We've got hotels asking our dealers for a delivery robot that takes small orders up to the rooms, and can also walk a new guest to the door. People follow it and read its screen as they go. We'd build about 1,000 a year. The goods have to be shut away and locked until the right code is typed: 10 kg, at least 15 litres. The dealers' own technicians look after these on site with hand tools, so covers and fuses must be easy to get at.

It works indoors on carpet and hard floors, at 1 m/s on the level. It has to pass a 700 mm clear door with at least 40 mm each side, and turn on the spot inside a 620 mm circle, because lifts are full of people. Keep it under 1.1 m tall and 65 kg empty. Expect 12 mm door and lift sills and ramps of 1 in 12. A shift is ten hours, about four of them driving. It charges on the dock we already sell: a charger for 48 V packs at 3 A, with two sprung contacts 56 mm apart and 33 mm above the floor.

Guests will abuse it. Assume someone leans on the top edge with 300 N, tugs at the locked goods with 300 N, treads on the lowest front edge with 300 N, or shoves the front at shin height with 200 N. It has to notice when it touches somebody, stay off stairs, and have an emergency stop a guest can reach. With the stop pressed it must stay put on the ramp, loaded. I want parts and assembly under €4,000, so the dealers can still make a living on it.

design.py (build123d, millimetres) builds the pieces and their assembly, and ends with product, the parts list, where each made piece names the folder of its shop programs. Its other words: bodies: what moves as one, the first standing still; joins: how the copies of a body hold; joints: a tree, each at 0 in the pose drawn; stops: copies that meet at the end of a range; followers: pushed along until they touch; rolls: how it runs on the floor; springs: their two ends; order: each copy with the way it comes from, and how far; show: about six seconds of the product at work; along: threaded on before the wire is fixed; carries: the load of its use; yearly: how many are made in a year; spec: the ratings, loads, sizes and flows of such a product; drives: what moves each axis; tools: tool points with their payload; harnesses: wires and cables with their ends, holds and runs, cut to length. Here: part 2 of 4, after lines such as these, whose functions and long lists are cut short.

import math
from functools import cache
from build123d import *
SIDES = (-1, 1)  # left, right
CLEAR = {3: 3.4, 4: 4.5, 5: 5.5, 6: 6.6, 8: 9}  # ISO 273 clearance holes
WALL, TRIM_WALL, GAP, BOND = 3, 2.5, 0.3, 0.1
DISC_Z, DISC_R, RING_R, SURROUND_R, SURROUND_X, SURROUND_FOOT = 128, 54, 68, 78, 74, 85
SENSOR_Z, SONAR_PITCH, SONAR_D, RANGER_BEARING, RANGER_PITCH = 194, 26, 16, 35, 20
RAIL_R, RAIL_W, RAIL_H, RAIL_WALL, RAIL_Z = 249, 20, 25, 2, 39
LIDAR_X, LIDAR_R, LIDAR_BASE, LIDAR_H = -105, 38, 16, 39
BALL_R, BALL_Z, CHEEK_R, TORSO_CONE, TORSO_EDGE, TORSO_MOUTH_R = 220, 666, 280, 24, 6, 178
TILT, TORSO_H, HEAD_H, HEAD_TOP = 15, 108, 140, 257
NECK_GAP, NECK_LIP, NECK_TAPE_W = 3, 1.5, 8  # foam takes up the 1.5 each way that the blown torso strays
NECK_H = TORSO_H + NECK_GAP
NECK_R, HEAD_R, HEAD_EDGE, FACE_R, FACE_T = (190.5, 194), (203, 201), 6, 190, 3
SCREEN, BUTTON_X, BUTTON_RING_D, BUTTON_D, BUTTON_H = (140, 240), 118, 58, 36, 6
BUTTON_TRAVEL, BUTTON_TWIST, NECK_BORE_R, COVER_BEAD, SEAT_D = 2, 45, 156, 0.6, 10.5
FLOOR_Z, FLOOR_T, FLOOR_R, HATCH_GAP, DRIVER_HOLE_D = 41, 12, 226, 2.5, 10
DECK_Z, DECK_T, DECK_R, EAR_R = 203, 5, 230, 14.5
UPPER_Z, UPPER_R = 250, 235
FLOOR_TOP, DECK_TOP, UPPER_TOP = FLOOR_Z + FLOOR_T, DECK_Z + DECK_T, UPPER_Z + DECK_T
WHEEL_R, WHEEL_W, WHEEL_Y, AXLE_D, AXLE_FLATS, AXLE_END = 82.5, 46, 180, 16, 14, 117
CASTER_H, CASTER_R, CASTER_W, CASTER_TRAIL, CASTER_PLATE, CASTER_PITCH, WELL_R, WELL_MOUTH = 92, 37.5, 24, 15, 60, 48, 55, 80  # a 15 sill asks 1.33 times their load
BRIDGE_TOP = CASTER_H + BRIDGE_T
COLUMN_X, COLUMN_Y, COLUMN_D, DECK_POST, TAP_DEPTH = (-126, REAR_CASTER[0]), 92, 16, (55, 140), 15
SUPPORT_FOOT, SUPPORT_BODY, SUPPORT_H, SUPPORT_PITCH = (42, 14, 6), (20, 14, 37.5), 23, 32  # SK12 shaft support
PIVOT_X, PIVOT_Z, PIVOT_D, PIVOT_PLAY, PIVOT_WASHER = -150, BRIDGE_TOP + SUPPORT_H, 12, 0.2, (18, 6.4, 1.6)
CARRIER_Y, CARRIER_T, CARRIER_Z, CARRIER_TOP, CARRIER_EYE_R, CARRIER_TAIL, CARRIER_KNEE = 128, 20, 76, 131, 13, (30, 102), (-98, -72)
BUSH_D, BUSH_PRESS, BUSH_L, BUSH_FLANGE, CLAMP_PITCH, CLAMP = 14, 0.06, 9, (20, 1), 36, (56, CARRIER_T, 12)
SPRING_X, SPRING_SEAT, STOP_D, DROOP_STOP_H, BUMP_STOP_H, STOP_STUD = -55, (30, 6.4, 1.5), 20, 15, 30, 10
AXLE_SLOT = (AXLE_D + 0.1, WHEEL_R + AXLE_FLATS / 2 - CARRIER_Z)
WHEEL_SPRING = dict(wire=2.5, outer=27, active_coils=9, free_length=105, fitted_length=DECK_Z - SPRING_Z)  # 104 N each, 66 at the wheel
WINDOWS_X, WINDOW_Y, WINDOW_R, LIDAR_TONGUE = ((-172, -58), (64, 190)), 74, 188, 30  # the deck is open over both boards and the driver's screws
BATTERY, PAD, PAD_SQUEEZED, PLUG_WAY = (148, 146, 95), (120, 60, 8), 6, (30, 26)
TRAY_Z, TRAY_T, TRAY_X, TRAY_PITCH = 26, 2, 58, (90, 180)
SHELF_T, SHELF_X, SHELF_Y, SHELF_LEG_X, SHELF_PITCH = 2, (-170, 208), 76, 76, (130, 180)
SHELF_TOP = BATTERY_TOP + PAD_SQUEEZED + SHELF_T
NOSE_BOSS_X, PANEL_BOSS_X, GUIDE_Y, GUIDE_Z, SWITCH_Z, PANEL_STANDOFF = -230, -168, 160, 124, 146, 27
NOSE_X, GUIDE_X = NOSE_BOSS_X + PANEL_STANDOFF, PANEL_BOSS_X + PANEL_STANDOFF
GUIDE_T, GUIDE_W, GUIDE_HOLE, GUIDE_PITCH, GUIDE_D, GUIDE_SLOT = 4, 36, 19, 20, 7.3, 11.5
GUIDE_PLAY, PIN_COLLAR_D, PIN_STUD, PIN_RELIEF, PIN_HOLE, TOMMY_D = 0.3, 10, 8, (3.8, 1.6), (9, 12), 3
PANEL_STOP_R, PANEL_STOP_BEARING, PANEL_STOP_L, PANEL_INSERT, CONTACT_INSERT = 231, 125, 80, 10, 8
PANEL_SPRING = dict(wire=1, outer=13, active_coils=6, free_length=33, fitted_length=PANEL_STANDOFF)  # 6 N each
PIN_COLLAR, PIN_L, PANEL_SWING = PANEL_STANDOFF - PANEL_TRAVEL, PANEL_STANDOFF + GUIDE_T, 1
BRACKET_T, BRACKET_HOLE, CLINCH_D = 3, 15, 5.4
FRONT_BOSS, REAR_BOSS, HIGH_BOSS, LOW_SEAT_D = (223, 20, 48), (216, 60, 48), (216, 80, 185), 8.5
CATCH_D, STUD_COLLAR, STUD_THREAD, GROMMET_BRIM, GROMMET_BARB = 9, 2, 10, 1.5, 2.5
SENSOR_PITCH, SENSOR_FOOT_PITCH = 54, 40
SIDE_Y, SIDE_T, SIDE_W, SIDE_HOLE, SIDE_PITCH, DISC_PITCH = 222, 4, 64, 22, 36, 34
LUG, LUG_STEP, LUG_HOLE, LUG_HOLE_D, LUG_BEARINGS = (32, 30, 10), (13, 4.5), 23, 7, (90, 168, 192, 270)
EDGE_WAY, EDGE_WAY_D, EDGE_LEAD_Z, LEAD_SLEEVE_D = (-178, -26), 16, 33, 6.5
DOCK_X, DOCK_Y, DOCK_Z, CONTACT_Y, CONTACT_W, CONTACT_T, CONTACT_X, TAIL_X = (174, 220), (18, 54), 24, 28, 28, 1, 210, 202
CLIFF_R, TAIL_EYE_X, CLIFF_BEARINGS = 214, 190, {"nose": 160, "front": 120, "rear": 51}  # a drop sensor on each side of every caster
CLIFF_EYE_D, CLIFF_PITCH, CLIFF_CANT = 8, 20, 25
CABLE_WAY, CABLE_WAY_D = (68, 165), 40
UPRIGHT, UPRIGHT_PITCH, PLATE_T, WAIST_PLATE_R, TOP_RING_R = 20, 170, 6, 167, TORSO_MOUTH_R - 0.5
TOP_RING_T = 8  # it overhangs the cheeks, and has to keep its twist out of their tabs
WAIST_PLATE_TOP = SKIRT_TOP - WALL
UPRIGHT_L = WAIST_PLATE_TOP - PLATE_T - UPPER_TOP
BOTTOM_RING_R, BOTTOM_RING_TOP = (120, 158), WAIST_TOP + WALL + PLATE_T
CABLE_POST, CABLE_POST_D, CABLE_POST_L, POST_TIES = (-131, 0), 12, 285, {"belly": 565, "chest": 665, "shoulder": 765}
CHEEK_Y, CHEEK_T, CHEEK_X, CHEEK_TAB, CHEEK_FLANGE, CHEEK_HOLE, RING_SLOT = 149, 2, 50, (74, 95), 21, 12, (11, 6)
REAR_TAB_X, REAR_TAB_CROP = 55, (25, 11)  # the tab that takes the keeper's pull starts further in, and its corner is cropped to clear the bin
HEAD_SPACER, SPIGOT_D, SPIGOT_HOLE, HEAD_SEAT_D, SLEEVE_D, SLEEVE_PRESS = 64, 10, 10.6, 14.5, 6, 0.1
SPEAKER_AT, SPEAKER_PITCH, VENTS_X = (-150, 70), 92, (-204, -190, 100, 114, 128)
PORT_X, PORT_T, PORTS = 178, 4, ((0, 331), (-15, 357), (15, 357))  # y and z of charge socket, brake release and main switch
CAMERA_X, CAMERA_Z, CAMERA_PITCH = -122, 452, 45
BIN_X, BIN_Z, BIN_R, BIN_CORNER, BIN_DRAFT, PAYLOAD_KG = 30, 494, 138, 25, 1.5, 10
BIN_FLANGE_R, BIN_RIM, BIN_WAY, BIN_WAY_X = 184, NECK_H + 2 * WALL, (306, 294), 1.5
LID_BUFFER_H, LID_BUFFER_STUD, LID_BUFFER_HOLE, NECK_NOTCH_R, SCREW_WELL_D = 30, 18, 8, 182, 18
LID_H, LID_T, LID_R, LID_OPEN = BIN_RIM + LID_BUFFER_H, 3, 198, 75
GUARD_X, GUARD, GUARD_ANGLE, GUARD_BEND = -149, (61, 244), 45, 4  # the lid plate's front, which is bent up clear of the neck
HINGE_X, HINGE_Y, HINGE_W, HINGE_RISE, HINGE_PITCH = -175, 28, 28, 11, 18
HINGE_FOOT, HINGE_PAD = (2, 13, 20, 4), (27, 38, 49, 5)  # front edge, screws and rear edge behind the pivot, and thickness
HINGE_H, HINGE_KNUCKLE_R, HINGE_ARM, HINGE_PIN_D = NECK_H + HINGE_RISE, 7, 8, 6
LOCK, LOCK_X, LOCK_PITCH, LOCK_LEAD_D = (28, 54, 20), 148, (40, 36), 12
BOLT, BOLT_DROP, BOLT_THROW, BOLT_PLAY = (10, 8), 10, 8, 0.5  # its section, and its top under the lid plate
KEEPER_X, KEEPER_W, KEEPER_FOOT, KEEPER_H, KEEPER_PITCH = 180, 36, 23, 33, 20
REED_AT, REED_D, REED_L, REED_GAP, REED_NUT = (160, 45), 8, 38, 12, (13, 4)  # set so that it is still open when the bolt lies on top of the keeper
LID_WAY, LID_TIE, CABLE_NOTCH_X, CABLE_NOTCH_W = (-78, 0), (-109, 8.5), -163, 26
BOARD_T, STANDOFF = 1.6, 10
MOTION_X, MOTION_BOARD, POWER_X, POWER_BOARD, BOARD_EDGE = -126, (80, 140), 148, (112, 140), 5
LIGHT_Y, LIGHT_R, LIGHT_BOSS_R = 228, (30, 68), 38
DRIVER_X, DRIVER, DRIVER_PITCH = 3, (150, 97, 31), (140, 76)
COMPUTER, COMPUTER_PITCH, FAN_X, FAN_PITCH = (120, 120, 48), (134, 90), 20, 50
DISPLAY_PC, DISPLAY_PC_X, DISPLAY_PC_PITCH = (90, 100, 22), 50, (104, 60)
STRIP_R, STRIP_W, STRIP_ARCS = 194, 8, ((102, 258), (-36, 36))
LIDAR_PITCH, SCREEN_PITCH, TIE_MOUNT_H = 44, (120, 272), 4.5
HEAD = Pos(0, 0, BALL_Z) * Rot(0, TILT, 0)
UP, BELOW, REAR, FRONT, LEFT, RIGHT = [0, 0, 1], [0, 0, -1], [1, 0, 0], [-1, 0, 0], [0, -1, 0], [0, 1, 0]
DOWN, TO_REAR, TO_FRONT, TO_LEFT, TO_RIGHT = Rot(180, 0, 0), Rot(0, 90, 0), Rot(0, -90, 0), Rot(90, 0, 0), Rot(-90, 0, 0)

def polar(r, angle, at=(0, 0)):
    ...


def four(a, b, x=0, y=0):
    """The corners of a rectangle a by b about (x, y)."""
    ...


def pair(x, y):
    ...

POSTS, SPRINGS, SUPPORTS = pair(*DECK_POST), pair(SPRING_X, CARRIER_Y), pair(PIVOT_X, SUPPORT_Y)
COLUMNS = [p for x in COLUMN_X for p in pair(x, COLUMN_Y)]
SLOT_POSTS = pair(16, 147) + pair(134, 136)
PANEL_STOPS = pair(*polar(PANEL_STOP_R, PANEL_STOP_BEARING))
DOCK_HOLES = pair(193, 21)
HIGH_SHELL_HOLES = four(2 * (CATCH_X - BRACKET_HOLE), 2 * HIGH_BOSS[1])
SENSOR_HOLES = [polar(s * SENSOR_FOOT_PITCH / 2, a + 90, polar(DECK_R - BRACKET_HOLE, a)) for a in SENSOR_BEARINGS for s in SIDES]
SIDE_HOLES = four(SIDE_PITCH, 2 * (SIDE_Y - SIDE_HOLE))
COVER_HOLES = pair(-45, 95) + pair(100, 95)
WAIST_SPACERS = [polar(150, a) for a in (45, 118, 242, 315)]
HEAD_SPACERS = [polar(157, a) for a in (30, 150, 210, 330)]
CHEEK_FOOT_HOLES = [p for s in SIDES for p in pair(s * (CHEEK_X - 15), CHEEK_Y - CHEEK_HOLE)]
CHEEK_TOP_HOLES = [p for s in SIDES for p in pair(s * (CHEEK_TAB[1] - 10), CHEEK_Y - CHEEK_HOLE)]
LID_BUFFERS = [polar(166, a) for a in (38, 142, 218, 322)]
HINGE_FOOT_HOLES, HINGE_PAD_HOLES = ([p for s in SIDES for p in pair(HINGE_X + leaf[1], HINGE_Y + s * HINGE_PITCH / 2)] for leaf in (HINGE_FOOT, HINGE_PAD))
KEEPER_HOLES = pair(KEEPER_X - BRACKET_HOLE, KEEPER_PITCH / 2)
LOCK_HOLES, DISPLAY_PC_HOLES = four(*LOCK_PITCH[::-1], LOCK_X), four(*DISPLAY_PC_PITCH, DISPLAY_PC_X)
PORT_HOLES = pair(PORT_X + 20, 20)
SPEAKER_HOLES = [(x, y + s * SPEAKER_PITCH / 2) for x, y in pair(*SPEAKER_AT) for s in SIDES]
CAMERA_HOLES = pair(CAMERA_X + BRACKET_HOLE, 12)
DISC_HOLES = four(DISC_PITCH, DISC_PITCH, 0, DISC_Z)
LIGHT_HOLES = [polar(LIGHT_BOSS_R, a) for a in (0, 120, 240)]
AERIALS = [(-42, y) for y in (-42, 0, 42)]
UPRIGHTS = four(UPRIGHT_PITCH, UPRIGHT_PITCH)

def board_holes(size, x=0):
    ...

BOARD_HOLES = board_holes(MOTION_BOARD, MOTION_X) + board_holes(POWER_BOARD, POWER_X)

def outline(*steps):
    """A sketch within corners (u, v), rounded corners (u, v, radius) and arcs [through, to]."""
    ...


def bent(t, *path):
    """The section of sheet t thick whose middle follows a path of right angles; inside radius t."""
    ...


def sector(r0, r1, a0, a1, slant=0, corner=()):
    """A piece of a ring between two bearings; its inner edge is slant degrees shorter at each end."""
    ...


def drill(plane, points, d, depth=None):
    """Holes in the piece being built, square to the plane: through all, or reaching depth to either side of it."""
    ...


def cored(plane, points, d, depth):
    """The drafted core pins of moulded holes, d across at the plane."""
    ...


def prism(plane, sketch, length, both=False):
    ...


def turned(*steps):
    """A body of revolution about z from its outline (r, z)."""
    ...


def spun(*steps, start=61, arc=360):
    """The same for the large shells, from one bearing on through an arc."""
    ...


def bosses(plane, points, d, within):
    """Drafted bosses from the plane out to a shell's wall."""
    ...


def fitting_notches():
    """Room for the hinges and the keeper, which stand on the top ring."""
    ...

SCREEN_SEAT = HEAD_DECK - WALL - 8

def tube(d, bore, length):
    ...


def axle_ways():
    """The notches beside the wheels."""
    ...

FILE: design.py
def carrier_blank():
    """The trailing arm as it is cut from plate; the wheel's axle is at x = 0, the floor at z = 0."""
    (tail_x, tail_z), under = CARRIER_TAIL, PIVOT_Z - CARRIER_EYE_R
    with BuildPart() as blank:
        with BuildSketch(Plane.XZ) as side:
            add(outline((PIVOT_X, under), (CARRIER_KNEE[0], under, 12), (CARRIER_KNEE[1], CARRIER_Z, 6), (tail_x, CARRIER_Z, 2), (tail_x, tail_z, 10), (-tail_x, CARRIER_TOP, 20), (PIVOT_X, CARRIER_TOP)))
            with Locations((PIVOT_X, PIVOT_Z)):
                Circle(CARRIER_EYE_R)
            fillet(side.vertices().sort_by_distance((PIVOT_X + CARRIER_EYE_R, CARRIER_TOP, 0))[0], 12)
        extrude(amount=CARRIER_T / 2, both=True)
    return blank.part


def make_wheel_carrier():
    """A trailing arm. Its pivot lies 150 ahead of the wheel and 125 above the floor, so each newton of forward thrust presses the tyre down by 0.83 more.

    The axle's flats lie in its slot and stand 0.5 proud, so that the clamp squeezes them.
    """
    with BuildPart() as carrier:
        add(carrier_blank())
        drill(Plane.XZ, [(PIVOT_X, PIVOT_Z)], BUSH_D)  # H7
        chamfer([e for e in carrier.edges() if e.is_closed], 0.5)
        with Locations((0, 0, CARRIER_Z)):
            Box(AXLE_SLOT[0], CARRIER_T, 2 * AXLE_SLOT[1], mode=Mode.SUBTRACT)
        for z, points in ((CARRIER_Z, row(CLAMP_PITCH, 0)), (CARRIER_TOP, [(SPRING_X, 0)])):
            drill(Plane.XY.offset(z), points, 6, TAP_DEPTH)
            drill(Plane.XY.offset(z), points, 5, TAP_DEPTH + 3)
    return carrier.part


def make_axle_clamp():
    """Its two screws are drawn to 6 N m, and press the axle with 10 kN."""
    with BuildPart() as clamp:
        Box(*CLAMP, align=(Align.CENTER, Align.CENTER, Align.MIN))
        drill(Plane.XY, row(CLAMP_PITCH, 0), CLEAR[6])
    return clamp.part


def coil(wire, outer, fitted_length, **_):
    return tube(outer, outer - 2 * wire, fitted_length)


def make_wheel_spring():
    return coil(**WHEEL_SPRING)


def make_panel_spring():
    return coil(**PANEL_SPRING)


def make_battery_tray():
    """The pan under the battery; its flanges lie under the floor plate."""
    x, y, t, top, foot = BATTERY[0] / 2 + TRAY_T, SHELF_Y, TRAY_T, FLOOR_Z - TRAY_Z - TRAY_T / 2, TRAY_PITCH[1] / 2 + 7
    with BuildPart() as tray:
        add(prism(Plane.XZ, bent(t, (-x, top), (-x, t / 2), (x, t / 2), (x, top)), y - 4 * t, both=True))
        fillet(tray.edges().filter_by(Axis.X).group_by(Axis.Z)[-1], 4)
        add(prism(Plane.YZ, bent(t, (-foot, top), (-y, top), (-y, t / 2), (y, t / 2), (y, top), (foot, top)), TRAY_X, both=True))
        fillet([e for e in tray.edges().filter_by(Axis.Z) if abs(e.center().Y) > foot - 1], 4)
        add(prism(Plane.XY, axle_ways(), FLOOR_Z), mode=Mode.SUBTRACT)
        drill(Plane.XY, four(*TRAY_PITCH), CLEAR[4])
    return tray.part


def make_battery_pad():
    with BuildPart() as pad:
        with BuildSketch():
            RectangleRounded(*PAD[:2], 5)
        extrude(amount=PAD[2])
    return pad.part


def make_board_shelf():
    """A hat over the battery, which the tray presses up into it; it carries the driver and two boards."""
    t, top = SHELF_T, SHELF_TOP - FLOOR_TOP
    y, foot = SHELF_Y, SHELF_PITCH[1] / 2 + 7
    with BuildPart() as shelf:
        add(prism(Plane.YZ, bent(t, (-foot, t / 2), (-y, t / 2), (-y, top - t / 2), (y, top - t / 2), (y, t / 2), (foot, t / 2)), SHELF_LEG_X, both=True))
        fillet([e for e in shelf.edges().filter_by(Axis.Z) if abs(e.center().Y) > foot - 1], 4)
        with BuildSketch(Plane.XY.offset(top - t)):
            with Locations((sum(SHELF_X) / 2, 0)):
                RectangleRounded(SHELF_X[1] - SHELF_X[0], 2 * y - 10, 5)
        extrude(amount=t)
        add(prism(Plane.XY, axle_ways(), t), mode=Mode.SUBTRACT)
        drill(Plane.XY, four(*SHELF_PITCH) + four(*TRAY_PITCH), CLEAR[4])
        drill(Plane.XY, BOARD_HOLES, 4.2)  # M3 self-clinching standoffs
        drill(Plane.XY, four(*DRIVER_PITCH, DRIVER_X), CLINCH_D)  # M4 self-clinching nuts
    return shelf.part


def angle(t, width, foot, height, foot_holes, wall_holes):
    """A bent angle: its wall's outer face is x = 0, its foot lies on z = 0 and points to -x. Holes: (points, diameter)."""
    with BuildPart() as piece:
        add(prism(Plane.XZ, bent(t, (-foot, t / 2), (-t / 2, t / 2), (-t / 2, height)), width / 2, both=True))
        fillet(piece.edges().filter_by(Axis.X).group_by(Axis.Z)[-1] + piece.edges().filter_by(Axis.Z).group_by(Axis.X)[0], 3)
        for plane, holes in ((Plane.XY, foot_holes), (Plane.YZ, wall_holes)):
            for points, d in holes:
                drill(plane, points, d)
    return piece.part


def row(pitch, z):
    return [(s * pitch / 2, z) for s in SIDES]


def make_shell_bracket():
    """It stays under the deck, and its grommet takes a shell's ball stud; the foot's hole leaves 0.7 each way to set the seams."""
    z = DECK_Z - HIGH_BOSS[2]
    return angle(BRACKET_T, 24, 23, z + CATCH_D, [([(-BRACKET_HOLE, 0)], CLEAR[5])], [([(0, z)], CATCH_D)])


def make_sensor_bracket():
    z = DECK_Z - SENSOR_Z
    return angle(BRACKET_T, SENSOR_PITCH + 10, 23, z + 6, [(pair(-BRACKET_HOLE, SENSOR_FOOT_PITCH / 2), CLEAR[4])], [(row(SENSOR_PITCH, z), 3)])


def make_side_plate():
    holes = [(x, DECK_Z - z) for x, z in DISC_HOLES]
    return angle(SIDE_T, SIDE_W, SIDE_HOLE + 9, DECK_Z - DISC_Z + DISC_PITCH / 2 + 9, [(pair(-SIDE_HOLE, SIDE_PITCH / 2), CLEAR[4])], [(holes, 4)])


def pin_bracket(top, *wall_holes):
    return angle(GUIDE_T, GUIDE_W, GUIDE_HOLE + 9, top - BRIDGE_TOP + 13, [(pair(-GUIDE_HOLE, GUIDE_PITCH / 2), CLEAR[5])], [([(0, z - BRIDGE_TOP)], d) for z, d in wall_holes])


def make_nose_bracket():
    """Its round hole alone guides the collision panel sideways, and lets it swing."""
    return pin_bracket(GUIDE_Z, (GUIDE_Z, GUIDE_D))


def make_guide_bracket():
    """Its slot carries one end of the panel, and leaves 2 each way for swing, warp and heat; the switch stands above it."""
    with BuildPart() as bracket:
        add(pin_bracket(SWITCH_Z, (SWITCH_Z, 12.3)))
        with BuildSketch(Plane.YZ):
            with Locations((0, GUIDE_Z - BRIDGE_TOP)):
                SlotOverall(GUIDE_SLOT, GUIDE_D)
        extrude(amount=-GUIDE_T, mode=Mode.SUBTRACT)
    return bracket.part


def make_port_bracket():
    return angle(PORT_T, 62, 30, PORTS[-1][1] - UPPER_TOP + 16, [([(PORT_X - x, y) for x, y in PORT_HOLES], CLEAR[4])], [([(y, z - UPPER_TOP) for y, z in PORTS], 19.3)])


def make_camera_bracket():
    z = CAMERA_Z - WAIST_PLATE_TOP
    return angle(BRACKET_T, CAMERA_PITCH + 11, 23, z + 8, [(pair(-BRACKET_HOLE, 12), CLEAR[4])], [(row(CAMERA_PITCH, z), CLEAR[3])])


def make_guide_pin():
    """An M5 stud for the panel, a collar that ends the travel and takes a tommy bar, and the shank that runs, greased, in its bracket."""
    r, collar, root, relief = (GUIDE_D - GUIDE_PLAY) / 2, PIN_COLLAR_D / 2, PIN_RELIEF[0] / 2, PIN_RELIEF[1]
    with BuildPart() as pin:
        add(turned((0, -PIN_STUD), (2, -PIN_STUD), (2.5, 0.5 - PIN_STUD), (2.5, -relief), (root, -relief), (root, 0), (collar, 0),
                   (collar, PIN_COLLAR), (r, PIN_COLLAR), (r, PIN_L - 0.5), (r - 0.5, PIN_L), (0, PIN_L)))
        drill(Plane.XY.offset(PIN_L), [(0, 0)], 4, PIN_HOLE[0])
        drill(Plane.XY.offset(PIN_L), [(0, 0)], 3.3, PIN_HOLE[1])
        drill(Plane.XZ, [(0, PIN_COLLAR / 2)], TOMMY_D)
    return pin.part


def make_rail_lug():
    """Its nose, at x = 0, passes under the base's shell to the rail; its top, at z = 0, lies under the floor plate."""
    with BuildPart() as lug:
        Box(*LUG, align=(Align.MAX, Align.CENTER, Align.MAX))
        Box(LUG_STEP[0], LUG[1], LUG_STEP[1], align=(Align.MAX, Align.CENTER, Align.MAX), mode=Mode.SUBTRACT)
        drill(Plane.XY, [(-LUG_HOLE, 0)], LUG_HOLE_D)
    return lug.part


def dock_body(depth, top):
    """A drafted wedge between the rear casters' sweeps, or what lies depth inside it."""
    (x0, x1), (y0, y1) = DOCK_X, DOCK_Y
    slope = (y1 - y0) / (x1 - x0)
    with BuildPart() as body:
        for z in (DOCK_Z + depth, top):
            less = depth + 0.02 * (FLOOR_Z - z)
            right = [(x, y0 + slope * (x - x0) - less * math.hypot(1, slope), 5 - less) for x in (x0 + less, x1 - less)]
            with BuildSketch(Plane.XY.offset(z)):
                add(outline(*[(x, -y, r) for x, y, r in right], *right[::-1]))
        loft(ruled=True)
    return body.part


def make_dock_block():
    rim, seats, depth = Plane(Pos(0, 0, FLOOR_Z) * DOWN), pair(CONTACT_X, CONTACT_Y), FLOOR_Z - DOCK_Z - TRIM_WALL
    with BuildPart() as block:
        add(dock_body(0, FLOOR_Z))
        chamfer(block.faces().sort_by(Axis.Z)[-1].edges(), 0.7)
        add(dock_body(TRIM_WALL, FLOOR_Z + 1), mode=Mode.SUBTRACT)
        for points, d in ((DOCK_HOLES, 8), (seats, 9.5)):
            add(bosses(rim, points, d, dock_body(1, FLOOR_Z + 1)))
        add(cored(rim, seats, 5, depth), mode=Mode.SUBTRACT)  # M4 heat-set inserts
        add(cored(rim, DOCK_HOLES, 3.2, depth), mode=Mode.SUBTRACT)
        drill(Plane.XY, [(TAIL_EYE_X + depth * math.tan(math.radians(CLIFF_CANT)), 0)], 2 * CLIFF_EYE_D)  # the tail's drop sensor looks through
    return block.part


def make_dock_contact():
    reach = DOCK_X[1] + CONTACT_T - CONTACT_X
    return angle(CONTACT_T, CONTACT_W, reach + 5, 17, [([(-reach, 0)], CLEAR[4])], [])


def make_deck():
    """Two of its ears carry the panel stops; two back the side lights and the shells' seams. The lidar stands on a tongue in the front window."""
    with BuildSketch() as windows:
        for x0, x1 in WINDOWS_X:
            with Locations(((x0 + x1) / 2, 0)):
                Rectangle(x1 - x0, 2 * WINDOW_Y)
        Circle(WINDOW_R, mode=Mode.INTERSECT)
        Rectangle(LIDAR_TONGUE - LIDAR_X, 2 * LIDAR_TONGUE, align=(Align.MAX, Align.CENTER), mode=Mode.SUBTRACT)
        fillet([v for v in windows.vertices() if abs(v.Y) > 1], 5)
    with BuildPart() as deck:
        with BuildSketch() as plan:
            Circle(DECK_R)
            with Locations(*PANEL_STOPS, *pair(0, PANEL_STOP_R)):
                Circle(EAR_R)
            fillet([v for v in plan.vertices() if abs(v.Y) > 1 and math.hypot(v.X, v.Y) < DECK_R + 0.01], 5)
            add(windows.sketch, mode=Mode.SUBTRACT)
        extrude(amount=DECK_T)
        drill(Plane.XY, SPRINGS, 6)
        drill(Plane.XY, four(*SHELF_PITCH) + [p for p in BOARD_HOLES if p[0] > WINDOW_R], DRIVER_HOLE_D)
        drill(Plane.XY, POSTS + COLUMNS + PANEL_STOPS, CLEAR[6])
        drill(Plane.XY, SLOT_POSTS, CLEAR[8])
        drill(Plane.XY, four(LIDAR_PITCH, LIDAR_PITCH, LIDAR_X), CLEAR[3])
        drill(Plane.XY, pair(*CABLE_WAY), CABLE_WAY_D)
        drill(Plane.XY, COVER_HOLES + HIGH_SHELL_HOLES + SENSOR_HOLES + SIDE_HOLES, 4)
    return deck.part


def make_upper_deck():
    """It roofs the lidar slot, and its rim centres the skirt."""
    with BuildPart() as deck:
        with BuildSketch():
            Circle(UPPER_R)
            with Locations(*[(x, 0) for x in VENTS_X]):
                SlotOverall(90, 6, rotation=90, mode=Mode.SUBTRACT)  # vents
            with Locations(*pair(*SPEAKER_AT)), GridLocations(10, 1, 4, 1):
                SlotOverall(38, 6, rotation=90, mode=Mode.SUBTRACT)  # the speakers sound into the slot
        extrude(amount=DECK_T)
        drill(Plane.XY, SLOT_POSTS, CLEAR[8])
        drill(Plane.XY, UPRIGHTS, CLEAR[5])
        drill(Plane.XY, pair(*CABLE_WAY), CABLE_WAY_D)
        drill(Plane.XY, four(*COMPUTER_PITCH) + PORT_HOLES, 4)
        drill(Plane.XY, SPEAKER_HOLES, 3)
    return deck.part


def upright_section():
    """20 x 20 with four 6 mm T-slots and a screw port at the core size of M5."""
    with BuildSketch() as section:
        RectangleRounded(UPRIGHT, UPRIGHT, 1.5)
        with PolarLocations(0, 4):
            add(outline((11, -3), (11, 3), (8.2, 3, 0.4), (8.2, 5.5, 0.4), (6.7, 5.5, 0.4), (4.2, 3, 0.5), (4.2, -3, 0.5), (6.7, -5.5, 0.4), (8.2, -5.5, 0.4), (8.2, -3, 0.4)), mode=Mode.SUBTRACT)
        Circle(2.1, mode=Mode.SUBTRACT)
    return section.sketch


def make_upright():
    with BuildPart() as upright:
        extrude(upright_section(), amount=UPRIGHT_L)
        for z in (0, UPRIGHT_L):
            drill(Plane.XY.offset(z), [(0, 0)], 5, TAP_DEPTH)
    return upright.part

def make_waist_plate():
    with BuildPart() as plate:
        with BuildSketch():
            Circle(WAIST_PLATE_R)
            with Locations((22, 0)):
                RectangleRounded(200, 126, 20, mode=Mode.SUBTRACT)
        extrude(amount=PLATE_T)
        drill(Plane.XY, UPRIGHTS, CLEAR[5])
        drill(Plane.XY, WAIST_SPACERS + CAMERA_HOLES, 4)
    return plate.part


def make_bottom_ring():
    """It lies on the torso's floor, and leads the cheeks' load into the four waist spacers."""
    with BuildPart() as ring:
        add(tube(2 * BOTTOM_RING_R[1], 2 * BOTTOM_RING_R[0], PLATE_T))
        drill(Plane.XY, WAIST_SPACERS, CLEAR[4])
        drill(Plane.XY, [CABLE_POST], CLEAR[5])
        drill(Plane.XY, CHEEK_FOOT_HOLES, 4)
    return ring.part


def make_cable_post():
    """The head's two cables are tied to it, in front of the bin and clear of it."""
    with BuildPart() as post:
        Cylinder(CABLE_POST_D / 2, CABLE_POST_L, align=(Align.CENTER, Align.CENTER, Align.MIN))
        drill(Plane.XY, [(0, 0)], 5, TAP_DEPTH)
        drill(Plane.XY, [(0, 0)], 4.2, TAP_DEPTH + 3)
    return post.part


def make_right_cheek():
    """It stands beside the bin: its foot lies level on the bottom ring, and its two tabs set the head's tilt."""
    t, y, toe, lip = CHEEK_T, CHEEK_Y, CHEEK_Y - CHEEK_FLANGE, 3 * CHEEK_T
    z, h = BOTTOM_RING_TOP + t / 2, NECK_H - TOP_RING_T - t / 2
    x, (u0, u1) = CHEEK_X, CHEEK_TAB
    corners = [(HEAD * Pos(u, 0, h - k * lip)).position for u, k in ((u1, 2), (u1, 1), (-u1, 1), (-u1, 2))]
    with BuildPart() as tabs:
        for start, end in ((-u1, -u0), (REAR_TAB_X, u1)):
            add(prism(Plane.YZ.offset(start), bent(t, (toe, h), (y, h), (y, h - lip)), end - start))
        add(prism(Plane.XY.offset(h), outline((REAR_TAB_X, toe), (REAR_TAB_X + REAR_TAB_CROP[0], toe), (REAR_TAB_X, toe + REAR_TAB_CROP[1])), t, both=True), mode=Mode.SUBTRACT)
        fillet(tabs.edges().filter_by(Axis.Z).group_by(Axis.Y)[0], 6)
    with BuildPart() as cheek:
        add(prism(Plane.XZ.offset(-y), outline((-x, z + 2 * lip), (-x, z + lip), (x, z + lip), (x, z + 2 * lip), *[(c.X, c.Z) for c in corners]), t / 2, both=True))
        add(prism(Plane.YZ, bent(t, (toe, z), (y, z), (y, z + lip)), x, both=True))
        add(HEAD * tabs.part)
        drill(Plane.XY.offset(z), CHEEK_FOOT_HOLES, CLEAR[4], t)
        drill(Plane(HEAD).offset(h), CHEEK_TOP_HOLES, CLINCH_D, t)
    return cheek.part


def make_left_cheek():
    with BuildPart() as cheek:
        add(make_right_cheek())
        mirror(about=Plane.XZ, mode=Mode.REPLACE)
    return cheek.part


def make_top_ring():
    """It carries bin, hinges and keeper. The torso's mouth centres it and braces the cheeks sideways; slots let it find that place before it is screwed down."""
    with BuildPart() as ring:
        with BuildSketch():
            Circle(TOP_RING_R)
            with Locations((BIN_WAY_X, 0)):
                SlotOverall(*BIN_WAY, mode=Mode.SUBTRACT)
            with Locations((CABLE_NOTCH_X, 0)):
                RectangleRounded(CABLE_NOTCH_W, CABLE_NOTCH_W, 3, align=(Align.MAX, Align.CENTER), mode=Mode.SUBTRACT)
            with Locations(*CHEEK_TOP_HOLES):
                SlotOverall(*RING_SLOT, mode=Mode.SUBTRACT)
        extrude(amount=TOP_RING_T)
        drill(Plane.XY, LID_BUFFERS, 6)
        drill(Plane.XY, HINGE_FOOT_HOLES + KEEPER_HOLES, 4)
    return ring.part


BIN_PLACE = Pos(BIN_X, 0, BIN_Z)
BIN_MOUTH = Plane(BIN_PLACE.inverse() * HEAD).offset(BIN_RIM)


def bin_body(depth):
    """The drafted tub, running on past its mouth, or what lies depth inside it."""
    r, top = BIN_R - depth, 360
    return spun((0, depth), (r, depth, BIN_CORNER - depth), (r + (top - depth) * math.tan(math.radians(BIN_DRAFT)), top), (0, top), start=0)


def make_bin():
    """A tub with a level floor, hung by its tilted flange. The lid's four buffers hold it down on the top ring."""
    with BuildPart() as tub:
        add(bin_body(0))
        split(bisect_by=BIN_MOUTH, keep=Keep.BOTTOM)
        with BuildSketch(BIN_MOUTH.offset(-WALL / 2)):
            Circle(BIN_FLANGE_R)
            add(fitting_notches(), mode=Mode.SUBTRACT)
            with Locations(*LID_BUFFERS):
                Circle(LID_BUFFER_HOLE / 2, mode=Mode.SUBTRACT)
        extrude(amount=WALL / 2 / math.cos(math.radians(TILT)), dir=UP, both=True)
        add(bin_body(WALL), mode=Mode.SUBTRACT)
        for k, radius in ((0, WALL / 2), (-1, 1.5 * WALL)):
            flange = tub.faces().filter_by(BIN_MOUTH).sort_by(Axis(BIN_MOUTH.origin, BIN_MOUTH.z_dir))[k]
            fillet(flange.inner_wires().sort_by(SortBy.LENGTH)[-1].edges(), radius)
    return tub.part


def make_lid_plate():
    """The head's floor and the bin's lid. Its front is bent up, so that it swings clear of the neck and still closes the head."""
    (length, width), r = GUARD, GUARD_BEND + LID_T
    bend = Axis((GUARD_X, 0, r), RIGHT)
    with BuildPart() as plate:
        add(prism(Plane.XY, outline((GUARD_X, -width / 2), (*polar(LID_R, -135), 5), [(LID_R, 0), (*polar(LID_R, 135), 5)], (GUARD_X, width / 2)), LID_T))
        revolve(plate.faces().sort_by(Axis.X)[0], bend, GUARD_ANGLE)
        add(prism(Plane.XY, outline((GUARD_X, width / 2), [(GUARD_X - length, 0), (GUARD_X, -width / 2)]), LID_T).rotate(bend, GUARD_ANGLE))
        drill(Plane.XY, HEAD_SPACERS, CLEAR[6])
        drill(Plane.XY, HINGE_PAD_HOLES, CLEAR[4])
        drill(Plane.XY, DISPLAY_PC_HOLES + LOCK_HOLES, CLINCH_D)  # M4 self-clinching nuts
        drill(Plane.XY, [LID_WAY], CABLE_WAY_D)
        drill(Plane.XY, [(LOCK_X, 0)], LOCK_LEAD_D)
        drill(Plane.XY, [REED_AT], CLEAR[REED_D])
    return plate.part


def make_keeper():
    """The lock's bolt shoots into its window."""
    with BuildPart() as keeper:
        add(angle(BRACKET_T, KEEPER_W, KEEPER_FOOT, KEEPER_H, [(pair(-BRACKET_HOLE, KEEPER_PITCH / 2), CLEAR[4])], []))
        with BuildSketch(Plane.YZ):
            with Locations((0, LID_H - BOLT_DROP + BOLT_PLAY - NECK_H)):
                RectangleRounded(BOLT[0] + 6, BOLT[1] + 5, 1.5, align=(Align.CENTER, Align.MAX))
        extrude(amount=-BRACKET_T, mode=Mode.SUBTRACT)
    return keeper.part


def board(size):
    with BuildPart() as bare:
        with BuildSketch():
            RectangleRounded(*size, 3)
        extrude(amount=BOARD_T)
        drill(Plane.XY, board_holes(size), 3.2)
    return bare.part


def make_power_board():
    return board(POWER_BOARD)


def make_motion_board():
    return board(MOTION_BOARD)


def make_light_board():
    with BuildPart() as bare:
        add(tube(2 * LIGHT_R[1], 2 * LIGHT_R[0], BOARD_T))
        drill(Plane.XY, LIGHT_HOLES, 3.2)
    return bare.part


# ---------------------------------------------------------------- bought units

BASED = (Align.CENTER, Align.CENTER, Align.MIN)
SLOTS, POLES, STATOR_R, STACK, MAGNET_R, RIM_R = 27, 30, 56, 24, 59, 66
BACK_IRON = 3  # the steel ring behind the magnets
IRON_R = MAGNET_R + BACK_IRON
SOCKET_SIZES = {  # along the row, across it, deep
    "USB-A": (12.5, 5.2, 12.5), "USB-C": (8.4, 2.7, 7), "RJ45": (11.9, 6.9, 13.5), "pluggable 5.08 2": (10.6, 9, 8.5), "pluggable 5.08 3": (15.7, 9, 8.5),
    "Micro-Fit 2x1": (4.3, 7.3, 6.5), "JST VH 2": (8.3, 8.9, 7.5), "JST XH 2": (7.7, 6.1, 5.5), "JST XH 3": (10.2, 6.1, 5.5), "JST XH 4": (12.7, 6.1, 5.5),
    "JST PH 2": (6.2, 4.9, 4.8), "JST PH 3": (8.2, 4.9, 4.8), "JST PH 4": (10.2, 4.9, 4.8), "JST PH 10": (22.2, 4.9, 4.8), "XT30": (10.6, 5.6, 6.5), "MR30": (12.1, 5.9, 6.5),
}


def mouth(name, place, out, row_way):
    """A name and a place whose z points out of a face."""
    return name, Plane(place, x_dir=tuple(row_way), z_dir=tuple(out)).location


DRIVER_SOCKETS = {
    "supply": mouth("pluggable 5.08 2", (64, -10, 13), REAR, RIGHT), "can": mouth("JST XH 4", (-64, -10, 13), FRONT, LEFT),
    **{f"{side} {name}": mouth(by, (x, out[1] * DRIVER[1] / 2, 17), out, REAR)
       for side, out in (("left", LEFT), ("right", RIGHT)) for name, by, x in (("phases", "pluggable 5.08 3", 20), ("feedback", "JST PH 10", 46))},
}
COMPUTER_SOCKETS = {
    "supply": mouth("Micro-Fit 2x1", (30, -60, 20), LEFT, REAR), "network": mouth("RJ45", (60, 30, 20), REAR, RIGHT), "fan": mouth("JST PH 2", (-15, 46, COMPUTER[2]), UP, RIGHT),
    "serial": mouth("JST XH 3", (47, 60, 28), RIGHT, REAR), "lidar": mouth("USB-A", (25, 60, 20), RIGHT, REAR), "camera": mouth("USB-A", (-30, 60, 20), RIGHT, REAR),
    "left speaker": mouth("JST PH 2", (-60, -25, 20), FRONT, RIGHT), "right speaker": mouth("JST PH 2", (-60, 25, 20), FRONT, RIGHT),
}
DISPLAY_SOCKETS = {
    "supply": mouth("Micro-Fit 2x1", (-45, -16, 12), FRONT, RIGHT), "network": mouth("RJ45", (-45, 10, 12), FRONT, RIGHT), "screen": mouth("USB-C", (-45, 38, 12), FRONT, RIGHT),
    "lock": mouth("JST XH 4", (45, 0, 12), REAR, RIGHT), "lid": mouth("JST PH 2", (45, 40, 12), REAR, RIGHT),
}
SONAR_SOCKET, RANGER_SOCKET = (mouth(by, (-13, 0, -4), BELOW, RIGHT) for by in ("JST PH 4", "JST PH 3"))
CHARGE_SOCKET, RELEASE_SOCKET, SWITCH_SOCKET = (mouth(by, (0, 0, -28), BELOW, REAR) for by in ("MR30", "JST VH 2", "JST VH 2"))
BATTERY_SOCKET = mouth("XT30", (BATTERY[0] / 2, 0, 24), REAR, RIGHT)
CLIFF_SOCKET = mouth("JST PH 3", (0, 0, 8), UP, REAR)
LIDAR_SOCKET = mouth("USB-C", (LIDAR_R, 0, 6), REAR, RIGHT)
CAMERA_SOCKET = mouth("USB-C", (0, 36, 0), BELOW, REAR)
SCREEN_SOCKET = mouth("USB-C", (-35, 0, -8), FRONT, RIGHT)
STOP_SOCKET = mouth("JST XH 4", (0, 0, -36), BELOW, RIGHT)
EDGE_LEAD = mouth("lead", (-RAIL_R - RAIL_W / 2, 0, EDGE_LEAD_Z), REAR, RIGHT)


def sink(*sockets):
    """Sockets in the unit being built."""
    for by, place in sockets:
        w, h, depth = SOCKET_SIZES[by]
        with Locations(place):
            add(Solid.make_box(w, h, depth + 1, Plane((-w / 2, -h / 2, -depth))), mode=Mode.SUBTRACT)


def socketed(body, *sockets):
    with BuildPart() as piece:
        add(body)
        sink(*sockets)
    return piece.part


def make_hub_stator():
    """The hub motor's pieces lie along z, outward from the middle of the wheel."""
    half, end, shoulder = STACK / 2, AXLE_END - WHEEL_Y, CARRIER_Y + CARRIER_T / 2 - WHEEL_Y
    with BuildPart() as stator:
        add(turned((4.5, end + 6), (3.6, end + 3), (3.6, end + 1), (4.6, end), (AXLE_D / 2, end), (AXLE_D / 2, shoulder), (8.5, shoulder), (8.5, -11), (11, -11), (11, -2), (36, -2), (36, -half), (STATOR_R, -half),
                   (STATOR_R, half), (36, half), (36, 2), (11, 2), (11, 10), (8.5, 10), (8.5, 20), (0, 20), (0, -4), (4.5, -4)))
        with Locations(*[(0, s * (AXLE_FLATS / 2 + 2), end) for s in SIDES]):
            Box(20, 4, shoulder - end, align=BASED, mode=Mode.SUBTRACT)
        with PolarLocations(48, SLOTS):
            Box(12, 5.5, STACK, mode=Mode.SUBTRACT)
        with PolarLocations(55, SLOTS):
            Box(4, 2, STACK, mode=Mode.SUBTRACT)
    return stator.part


def make_hub_winding():
    with BuildPart() as winding:
        with PolarLocations(48, SLOTS):
            Box(11, 5.3, STACK)
        with Locations((0, 0, STACK / 2), (0, 0, -STACK / 2 - 5)):
            add(tube(108, 84, 5))
    return winding.part


def make_hub_encoder():
    return turned((23, -15), (40, -15), (40, -STACK / 2), (23, -STACK / 2))


def make_hub_brake():
    """Magnet, springs and armature on the stator's web, drawn lifted: 0.2 off the lining."""
    return turned((22, 2), (35.5, 2), (35.5, 13), (40, 13), (40, 17.8), (22, 17.8))


def make_hub_lining():
    return turned((26, 18), (40, 18), (40, 20), (26, 20))


def make_hub_magnets():
    with BuildPart() as magnets:
        with Locations((0, 0, -STACK / 2)):
            add(tube(2 * IRON_R, 2 * STATOR_R + 1.4, STACK))
        with PolarLocations(MAGNET_R - 2, POLES):
            Box(4, 1, STACK, mode=Mode.SUBTRACT)
    return magnets.part


def make_hub_rotor():
    side = WHEEL_W / 2
    return turned((IRON_R, -19), (RIM_R, -19), (RIM_R, side, 2), (0, side), (0, 21), (15, 21), (15, 20), (17.5, 20), (17.5, 10), (21, 10), (21, 20), (IRON_R, 20))


def make_hub_cover():
    side = WHEEL_W / 2
    return turned((9.5, -side), (RIM_R, -side, 2), (RIM_R, -19), (21, -19), (21, -11), (17.5, -11), (17.5, -21), (15, -21), (15, -21.6), (9.5, -21.6))


def make_hub_inner_ring():
    return tube(22.8, 17, 10)  # 6003


def make_hub_outer_ring():
    return tube(35, 22.9, 10)


def make_tyre():
    """The grooves beside its middle rib key on the edge of a sill."""
    side = WHEEL_W / 2
    with BuildPart() as tyre:
        add(turned((RIM_R, -side), (WHEEL_R, -side, 7), (WHEEL_R, side, 7), (RIM_R, side)))
        with Locations((0, 0, -side), (0, 0, side)), PolarLocations(WHEEL_R, 30, 3):
            Box(5, 4, WHEEL_W - 10, mode=Mode.SUBTRACT)
    return tyre.part


def make_caster_plate():
    """The caster's pieces stand on the floor under the swivel's axis."""
    h = CASTER_H
    with BuildPart() as plate:
        with BuildSketch(Plane.XY.offset(h)):
            RectangleRounded(CASTER_PLATE, CASTER_PLATE, 5)
        extrude(amount=-2.5)
        add(turned((0, h - 16), (8, h - 16), (8, h - 14), (5, h - 14), (5, h - 6), (22, h - 6), (22, h - 1), (0, h - 1)))
        drill(Plane.XY, four(CASTER_PITCH, CASTER_PITCH), CLEAR[5])
    return plate.part


def make_caster_fork():
    low, high, leg, toe = CASTER_H - 13.95, CASTER_H - 6.05, CASTER_W / 2 + 2, CASTER_R - 8
    with BuildPart() as fork:
        add(turned((5.05, low), (24, low), (24, high, 2), (5.05, high)))
        for side in SIDES:
            add(prism(Plane.XZ.offset(side * leg), outline((-17, low + 2), (CASTER_TRAIL - 7, toe, 6), (CASTER_TRAIL + 9, toe, 6), (18, low + 2)), 1.25, both=True))
        with Locations((CASTER_TRAIL, 0, CASTER_R)):
            Cylinder(4, CASTER_W + 10, rotation=(90, 0, 0))
    return fork.part


def make_caster_wheel():
    side, rim = CASTER_W / 2, CASTER_R - 11
    half = [(4.05, side + 0.5), (11, side + 0.5), (12, 8), (rim - 1, 8), (rim, side), (CASTER_R, side, 8)]
    return turned(*[(r, -z, *corner) for r, z, *corner in half], *half[::-1])


def make_pivot_bush():
    """z = 0 is the back of its flange."""
    r, seat, (d, t) = PIVOT_D / 2 + 0.03, (BUSH_D + BUSH_PRESS) / 2, BUSH_FLANGE
    return turned((r, t - BUSH_L), (seat, t - BUSH_L), (seat, 0), (d / 2, 0), (d / 2, t), (r, t))


def make_shaft_support():
    """SK12, with its clamp screw across the slit."""
    with BuildPart() as support:
        Box(*SUPPORT_FOOT, align=BASED)
        Box(*SUPPORT_BODY, align=BASED)
        drill(Plane.XZ, [(0, SUPPORT_H)], PIVOT_D)
        drill(Plane.XY, row(SUPPORT_PITCH, 0), CLEAR[5])
        with Locations((0, 0, SUPPORT_H)):
            Box(1.5, *SUPPORT_BODY[1:], align=BASED, mode=Mode.SUBTRACT)
        with Locations((0, 0, SUPPORT_BODY[2] - 4.5)):
            Cylinder(2, SUPPORT_BODY[0], rotation=(0, 90, 0))
    return support.part


def buffer(height, stud=STOP_STUD):
    """A rubber buffer on its M6 stud."""
    return turned((0, -stud), (3, -stud), (3, 0), (STOP_D / 2, 0), (STOP_D / 2, height, 1), (0, height))


def make_ball_stud():
    """It cuts its thread in a shell's boss at z = 0; its ball catches behind the grommet, and pulls out with some 40 N."""
    r, neck = CATCH_D / 2 - 2, STUD_COLLAR + GROMMET_BRIM + BRACKET_T + GROMMET_BARB
    with BuildPart() as stud:
        add(turned((0, -STUD_THREAD), (1, -STUD_THREAD), (1.95, 1.5 - STUD_THREAD), (1.95, 0), (r, 0), (r, neck), (r + 0.6, neck), [(r + 0.2, neck + 2.7), (1, neck + 4.3)], (0, neck + 4.3)))
        extrude(hexagon(7), amount=STUD_COLLAR)
    return stud.part


def case(size, corner=3, ears=None, ear_t=2, hole=CLEAR[4]):
    """A boxed unit on z = 0, on a mounting plate if it has ears."""
    with BuildPart() as unit:
        with BuildSketch():
            RectangleRounded(*size[:2], corner)
        extrude(amount=size[2])
        if ears:
            with BuildSketch():
                RectangleRounded(2 * max(x for x, y in ears) + 10, size[1], corner)
            extrude(amount=ear_t)
            drill(Plane.XY, ears, hole)
    return unit.part


def make_battery():
    with BuildPart() as battery:
        Box(*BATTERY, align=BASED)
        fillet(battery.edges(), 3)
        sink(BATTERY_SOCKET)
    return battery.part


def make_servo_driver():
    with BuildPart() as driver:
        add(case((DRIVER[0] - 22, *DRIVER[1:]), ears=four(*DRIVER_PITCH), ear_t=3))
        with Locations((0, 0, DRIVER[2])), GridLocations(1, 9, 1, 9):
            Box(DRIVER[0], 5, 8, mode=Mode.SUBTRACT)
        sink(*DRIVER_SOCKETS.values())
    return driver.part


def make_computer():
    with BuildPart() as computer:
        add(case(COMPUTER, 4, four(*COMPUTER_PITCH)))
        with Locations((FAN_X, 0, COMPUTER[2])), GridLocations(7, 1, 6, 1):
            Box(4, COMPUTER[1], 20, mode=Mode.SUBTRACT)
        drill(Plane.XY.offset(COMPUTER[2]), four(FAN_PITCH, FAN_PITCH, FAN_X), 3, 8)
        drill(Plane.XY.offset(COMPUTER[2]), AERIALS, 6.35, 7)  # SMA, 1/4-36
        sink(*COMPUTER_SOCKETS.values())
    return computer.part


def make_fan():
    with BuildPart() as fan:
        add(case((60, 60, 15), 4))
        drill(Plane.XY, [(0, 0)], 57)
        drill(Plane.XY, four(FAN_PITCH, FAN_PITCH), CLEAR[3])
        with Locations((0, 0, 8)):
            Cylinder(12, 14)
            with PolarLocations(19, 7):
                Box(16, 12, 1, rotation=(40, 0, 0))
        with Locations((0, 0, 14)):
            Box(58, 3, 2)
            Box(3, 58, 2)
    return fan.part


def make_aerial():
    return turned((0, -5), (3.175, -5), (3.175, 0), (5, 0), (5, 25), (3.5, 100, 2), (0, 100))


def make_display_computer():
    return socketed(case(DISPLAY_PC, 3, four(*DISPLAY_PC_PITCH)), *DISPLAY_SOCKETS.values())


def make_touchscreen():
    """Its glass lies flush in the head's face; z = 0 is the seat on the head's bosses."""
    with BuildPart() as screen:
        add(case((*SCREEN, HEAD_TOP - SCREEN_SEAT), 0.8))
        add(case((SCREEN[0] + 14, SCREEN[1] + 14, 7), 1))
        with Locations((0, 0, -1.5)):
            add(case((SCREEN[0] + 14, SCREEN_PITCH[1] + 12, 1.5), 1))
        with Locations((0, 0, -13)):
            add(case((70, 110, 12)))
        drill(Plane.XY, four(*SCREEN_PITCH), 3.2)
        sink(SCREEN_SOCKET)
    return screen.part


def make_speaker():
    with BuildPart() as speaker:
        add(case((80, 46, 22), 4, row(SPEAKER_PITCH, 0), 3, CLEAR[3]))
        add(turned((0, 0), (19, 0), (6, 6), (0, 4)), mode=Mode.SUBTRACT)
    return speaker.part


def make_lidar_base():
    with BuildPart() as base:
        add(turned((0, 0), (LIDAR_R, 0), (LIDAR_R, LIDAR_BASE, 1), (10, LIDAR_BASE), (10, LIDAR_BASE + 6), (13, LIDAR_BASE + 6), (13, LIDAR_BASE + 9), (0, LIDAR_BASE + 9)))
        drill(Plane.XY, four(LIDAR_PITCH, LIDAR_PITCH), 3, 6)
        sink(LIDAR_SOCKET)
    return base.part


def make_lidar_head():
    z = LIDAR_BASE
    with BuildPart() as head:
        add(turned((10.05, z + 0.5), (LIDAR_R - 1, z + 0.5), (LIDAR_R - 2, LIDAR_H, 3), (0, LIDAR_H), (0, z + 9.1), (13.1, z + 9.1), (13.1, z + 5.9), (10.05, z + 5.9)))
        drill(Plane.YZ.offset(-LIDAR_R), row(24, 27), 11, 9)
    return head.part


def make_depth_camera():
    """It looks along z."""
    with BuildPart() as camera:
        add(case((25, 90, 25), 10))
        drill(Plane.XY.offset(25), [(0, y) for y in (-32, 0, 32)], 10, 1)
        drill(Plane.XY, pair(0, CAMERA_PITCH / 2), 3, 6)
        sink(CAMERA_SOCKET)
    return camera.part


def sensor(pitch, d, reach):
    """A module with two eyes that look along z; its socket hangs below the bracket."""
    with BuildPart() as module:
        add(case((18, SENSOR_PITCH + 8, 2), 2))
        with Locations((-13, 0, -4)):
            add(case((9, 14, 6), 0.5))
        with Locations(*pair(0, pitch / 2)):
            Cylinder(d / 2, reach, align=BASED)
        drill(Plane.XY, pair(0, SENSOR_PITCH / 2), CLEAR[3])
    return module.part


def make_sonar():
    return socketed(sensor(SONAR_PITCH, SONAR_D, 19), SONAR_SOCKET)


def make_ranger():
    return socketed(sensor(RANGER_PITCH, 16, 15), RANGER_SOCKET)


def make_cliff_sensor():
    """Its eye reaches down through the floor plate and looks outward, toward -y."""
    with BuildPart() as module:
        add(case((14, 12, 8), 2, row(CLIFF_PITCH, 0), 2, CLEAR[3]))
        Cylinder(CLIFF_EYE_D / 2, FLOOR_T, align=(Align.CENTER, Align.CENTER, Align.MAX))
        split(bisect_by=Plane(Pos(0, 0, 1 - FLOOR_T) * Rot(-CLIFF_CANT, 0, 0)))
        sink(CLIFF_SOCKET)
    return module.part


def make_front_strip():
    return prism(Plane.XY, sector(STRIP_R, STRIP_R + STRIP_W, *STRIP_ARCS[0]), 2)


def make_rear_strip():
    return prism(Plane.XY, sector(STRIP_R, STRIP_R + STRIP_W, *STRIP_ARCS[1]), 2)


def make_panel_switch():
    with BuildPart() as switch:
        with Locations((0, 0, -20)):
            add(case((30, 17, 20), 2))
        Cylinder(6, 18, align=BASED)
        add(turned((0, 3), (4.6, 3), (4.6, 14), (3.55, 14), (3.55, 19), (0, 19)), mode=Mode.SUBTRACT)
    return switch.part


def make_switch_plunger():
    tip = GUIDE_X + GUIDE_T - PANEL_BOSS_X
    return turned((0, 10), (4.5, 10), (4.5, 14), (3.5, 14), (3.5, tip, 0.8), (0, tip))


def panel_unit(socket, *front):
    """A 19 mm panel unit; z = 0 is the panel's face."""
    return socketed(turned((0, -28), (8, -28), (8, -14), (9.5, -14), (9.5, 0), (11, 0), *front), socket)


def make_charge_socket():
    return panel_unit(CHARGE_SOCKET, (11, 2), (9.5, 2), (9.5, 9), (8, 9), (8, 1), (0, 1))


def push_switch(socket):
    return panel_unit(socket, (11, 2, 1), (7.6, 2), (7.6, 0), (4.05, 0), (4.05, -5), (6.1, -5), (6.1, -10), (0, -10))


def make_push_button():
    return turned((0, -7), (6, -7), (6, -5), (4, -5), (4, BUTTON_TRAVEL), (7.4, BUTTON_TRAVEL), (7.4, 5, 1), (0, 5))


def make_stop_switch():
    r = BUTTON_D / 2
    return socketed(turned((0, -36), (9.5, -36), (9.5, -18), (11, -18), (11, 0), (r, 0), (r, FACE_T), (r - 2, FACE_T), (r - 2, 1), (5.05, 1), (5.05, -6), (7.1, -6), (7.1, -11), (0, -11)), STOP_SOCKET)


def make_stop_button():
    """It latches when pressed, and is twisted by its fluted rim to let go."""
    r, z = BUTTON_D / 2 - 2.2, 1 + BUTTON_TRAVEL
    with BuildPart() as button:
        add(turned((0, -8), (7, -8), (7, -6), (5, -6), (5, z), (r, z), (r, z + BUTTON_TRAVEL + BUTTON_H, 2), (0, z + BUTTON_TRAVEL + BUTTON_H)))
        drill(Plane.XY, [polar(r + 1.7, a) for a in range(15, 360, 30)], 5)
    return button.part


def make_hinge_base():
    """The hinge's pieces lie about its pivot, the y axis. The knuckles hold the friction packs; the bridge between them stops the arm."""
    (x0, screws, x1, t), r, half = HINGE_FOOT, HINGE_KNUCKLE_R, HINGE_ARM / 2
    sole, top = -HINGE_RISE, 2 * r
    with BuildPart() as base:
        add(prism(Plane.XZ, outline((x0, sole), (x1, sole), (x1, sole + t), (r, sole + t), (r, r, 6), (-half, r), (-half, top), (-r, top, 1), (-r, sole + t, 6), (x0, sole + t)), HINGE_W / 2, both=True))
        add(prism(Plane.XZ, outline((-half, sole + t), (x1, sole + t), (x1, top), (-half, top)), half + 0.1, both=True), mode=Mode.SUBTRACT)
        drill(Plane.XZ, [(0, 0)], 2 * r - 2, half + 0.1)
        Cylinder(HINGE_PIN_D / 2, HINGE_W, rotation=(90, 0, 0))
        drill(Plane.XY, pair(screws, HINGE_PITCH / 2), CLEAR[4])
    return base.part


def make_hinge_arm():
    (x0, screws, x1, t), half, top = HINGE_PAD, HINGE_ARM / 2, LID_H - HINGE_H
    slope, rise, back = math.tan(math.radians(90 - LID_OPEN)), half / math.sin(math.radians(LID_OPEN)), x0 + HINGE_ARM
    with BuildPart() as arm:
        add(prism(Plane.XZ, outline((0, rise), (0, -rise), (back, back * slope - rise, 8), (back, top), (x0, top), (x0, x0 * slope + rise, 2)), half, both=True))
        add(prism(Plane.XZ, outline((x0, top - t), (x1, top - t), (x1, top), (x0, top)), HINGE_W / 2, both=True))
        Cylinder(HINGE_KNUCKLE_R - 1.3, HINGE_ARM, rotation=(90, 0, 0))
        drill(Plane.XZ, [(0, 0)], HINGE_PIN_D + 0.05)
        drill(Plane.XY, pair(screws, HINGE_PITCH / 2), 4)
    return arm.part


def bolt_block(y0, y1, more):
    """A length of the bolt's section, larger by more all round."""
    with BuildPart() as block:
        with Locations((0, (y0 + y1) / 2, BOLT_DROP + BOLT[1] / 2)):
            Box(BOLT[0] + 2 * more, y1 - y0, BOLT[1] + 2 * more)
    return block.part


def make_lid_lock():
    """z = 0 is its mounting face, and the bolt shoots toward +y."""
    with BuildPart() as lock:
        add(case(LOCK, 2, four(*LOCK_PITCH)))
        add([bolt_block(0, LOCK[1], 0.05), bolt_block(-BOLT_THROW, 3, 1.1)], mode=Mode.SUBTRACT)
    return lock.part


def make_lock_bolt():
    """The keeper pushes it back by its bevel as the lid is shut."""
    nose, low = LOCK[1] / 2 + BOLT_THROW, BOLT_DROP + BOLT[1]
    with BuildPart() as bolt:
        add(prism(Plane.YZ, outline((0, BOLT_DROP), (nose, BOLT_DROP), (nose, BOLT_DROP + 1), (nose + 1 - BOLT[1], low), (0, low)), BOLT[0] / 2, both=True))
        add(bolt_block(0, 3, 1))
    return bolt.part


def make_lid_switch():
    return turned((0, 0), (REED_D / 2, 0, 0.5), (REED_D / 2, REED_L), (0, REED_L))


def grommet(d, t):
    """For a hole d in a plate t thick; its barb catches under the plate."""
    r = d / 2
    return turned((r - 2, -t - GROMMET_BARB, 0.6), (r - 0.4, -t - GROMMET_BARB), (r + 0.7, -t - 0.1), (r, -t - 0.1), (r, 0), (r + 3, 0), (r + 3, GROMMET_BRIM), (r - 2, GROMMET_BRIM, 1))


def make_tie_mount():
    """The cables run over its bridge along x."""
    with BuildPart() as mount:
        add(case((16, 16, 1.5), 2))
        with BuildSketch(Plane.XZ):
            with Locations((0, TIE_MOUNT_H / 2)):
                Rectangle(9, TIE_MOUNT_H)
                Rectangle(5, 2, mode=Mode.SUBTRACT)
        extrude(amount=2.5, both=True)
    return mount.part


def hexagon(flats):
    with BuildSketch() as sketch:
        RegularPolygon(flats / 2, 6, major_radius=False)
    return sketch.sketch


def nut(d, flats, height):
    with BuildPart() as piece:
        extrude(hexagon(flats), amount=height)
        drill(Plane.XY, [(0, 0)], d)
    return piece.part


def spacer(length):
    """A hexagon spacer, M4 male below and female above."""
    with BuildPart() as piece:
        extrude(hexagon(8), amount=length)
        Cylinder(2, 16)
        drill(Plane.XY.offset(length), [(0, 0)], 4, 10)
    return piece.part


def make_waist_sleeve():
    """Its slit lets it spring into its hole."""
    with BuildPart() as sleeve:
        add(tube(SLEEVE_D + SLEEVE_PRESS, CLEAR[4], WALL))
        Box(SLEEVE_D, 0.8, WALL, align=(Align.MIN, Align.CENTER, Align.MIN), mode=Mode.SUBTRACT)
    return sleeve.part


def make_neck_tape():
    """Drawn squeezed."""
    r = TORSO_MOUTH_R + 1
    return tube(2 * (r + NECK_TAPE_W), 2 * r, NECK_GAP)


def make_lead_sleeve():
    r, barb = LEAD_SLEEVE_D / 2, RAIL_W - RAIL_WALL - 0.1
    return turned((r - 1, 0.3), (r, 0.3), (r, barb - 3), (r + 0.4, barb), (r, barb), (r, RAIL_W + 0.1), (r + 1.5, RAIL_W + 0.1), (r + 1.5, RAIL_W + 1.5), (r - 1, RAIL_W + 1.5))


def make_clinch_nut():
    return turned((2, -0.9), (2.7, -0.9), (2.7, 0), (3.95, 0), (3.95, 2), (2, 2))


def screw(d, length, key, *head):
    with BuildPart() as piece:
        add(turned((0, -length), (0.4 * d, -length), (d / 2, 0.1 * d - length), (d / 2, 0), *head))
        extrude(Plane.XY.offset(head[-1][1]) * hexagon(key), amount=-0.55 * head[-1][1], mode=Mode.SUBTRACT)
    return piece.part

@cache
def button_screw(d, length):
    across, high, key = {3: (5.7, 1.65, 2), 4: (7.6, 2.2, 2.5), 5: (9.5, 2.75, 3), 6: (10.5, 3.3, 4), 8: (14, 4.4, 5)}[d]
    return screw(d, length, key, (across / 2, 0), (across / 2, 0.15 * high), [(0.38 * across, 0.66 * high), (0.22 * across + 0.1, high)], (0, high))


@cache
def flange_screw(length, d=4):
    """ISO 7380-2: its flange spreads the load on plastics, and spans a slot or a spigot's hole."""
    across, thick, high, key = {4: (9.4, 0.8, 2.2, 2.5), 6: (13.6, 1.2, 3.3, 4)}[d]
    return screw(d, length, key, (across / 2, 0), (across / 2, thick), (0.9 * d, thick), [(0.7 * d, 0.77 * high), (0.45 * d, high)], (0, high))


def make_column_screw():
    """ISO 10642 M6 x 20."""
    with BuildPart() as piece:
        add(turned((0, -20), (2.4, -20), (3, -19.4), (3, -3.72), (6.72, 0), (0, 0)))
        extrude(hexagon(4), amount=-2.6, mode=Mode.SUBTRACT)
    return piece.part


@cache
def cap_screw(d, length):
    across, key = {3: (5.5, 2.5), 4: (7, 3), 5: (8.5, 4), 6: (10, 5)}[d]
    return screw(d, length, key, (across / 2, 0), (across / 2, 0.9 * d), (0.45 * across, d), (0, d))


def make_rail_screw():
    """ISO 4017 M6 x 20: a spanner reaches it from the side while the robot stands."""
    with BuildPart() as piece:
        add(turned((0, -20), (2.4, -20), (3, -19.4), (3, 0), (0, 0)))
        extrude(hexagon(10), amount=4)
    return piece.part


@cache
def tapping_screw(d, length):
    with BuildPart() as piece:
        add(turned((0, -length), (0.1 * d, -length), (d / 2, 0.8 * d - length), (d / 2, 0), (0.95 * d, 0), (0.95 * d, 0.48 * d), (0.62 * d, 0.83 * d), (0, 0.83 * d)))
        with Locations((0, 0, 0.83 * d)):
            Box(d, 0.2 * d, 0.9 * d, mode=Mode.SUBTRACT)
            Box(0.2 * d, d, 0.9 * d, mode=Mode.SUBTRACT)
    return piece.part


# ---------------------------------------------------------------- places


def at(points, z, turn=Location(), frame=Location()):
    return [frame * Pos(x, y, z) * turn for x, y in points]


def each(places, piece):
    return [place * piece for place in places]


def nested(outer, inner):
    return [a * b for a in outer for b in inner]


BACK = Rot(0, 0, 180)
BOTH_SIDES = [Location(), BACK]  # what is drawn for the left serves the right
HUBS = [Pos(0, -WHEEL_Y, WHEEL_R) * TO_LEFT, Pos(0, WHEEL_Y, WHEEL_R) * TO_RIGHT]
HUB_BEARINGS = nested(HUBS, [Pos(0, 0, -21), Pos(0, 0, 10)])
CLAMP_Z = WHEEL_R - AXLE_FLATS / 2 - CLAMP[2]
CLAMPS = at(pair(0, CARRIER_Y), CLAMP_Z)
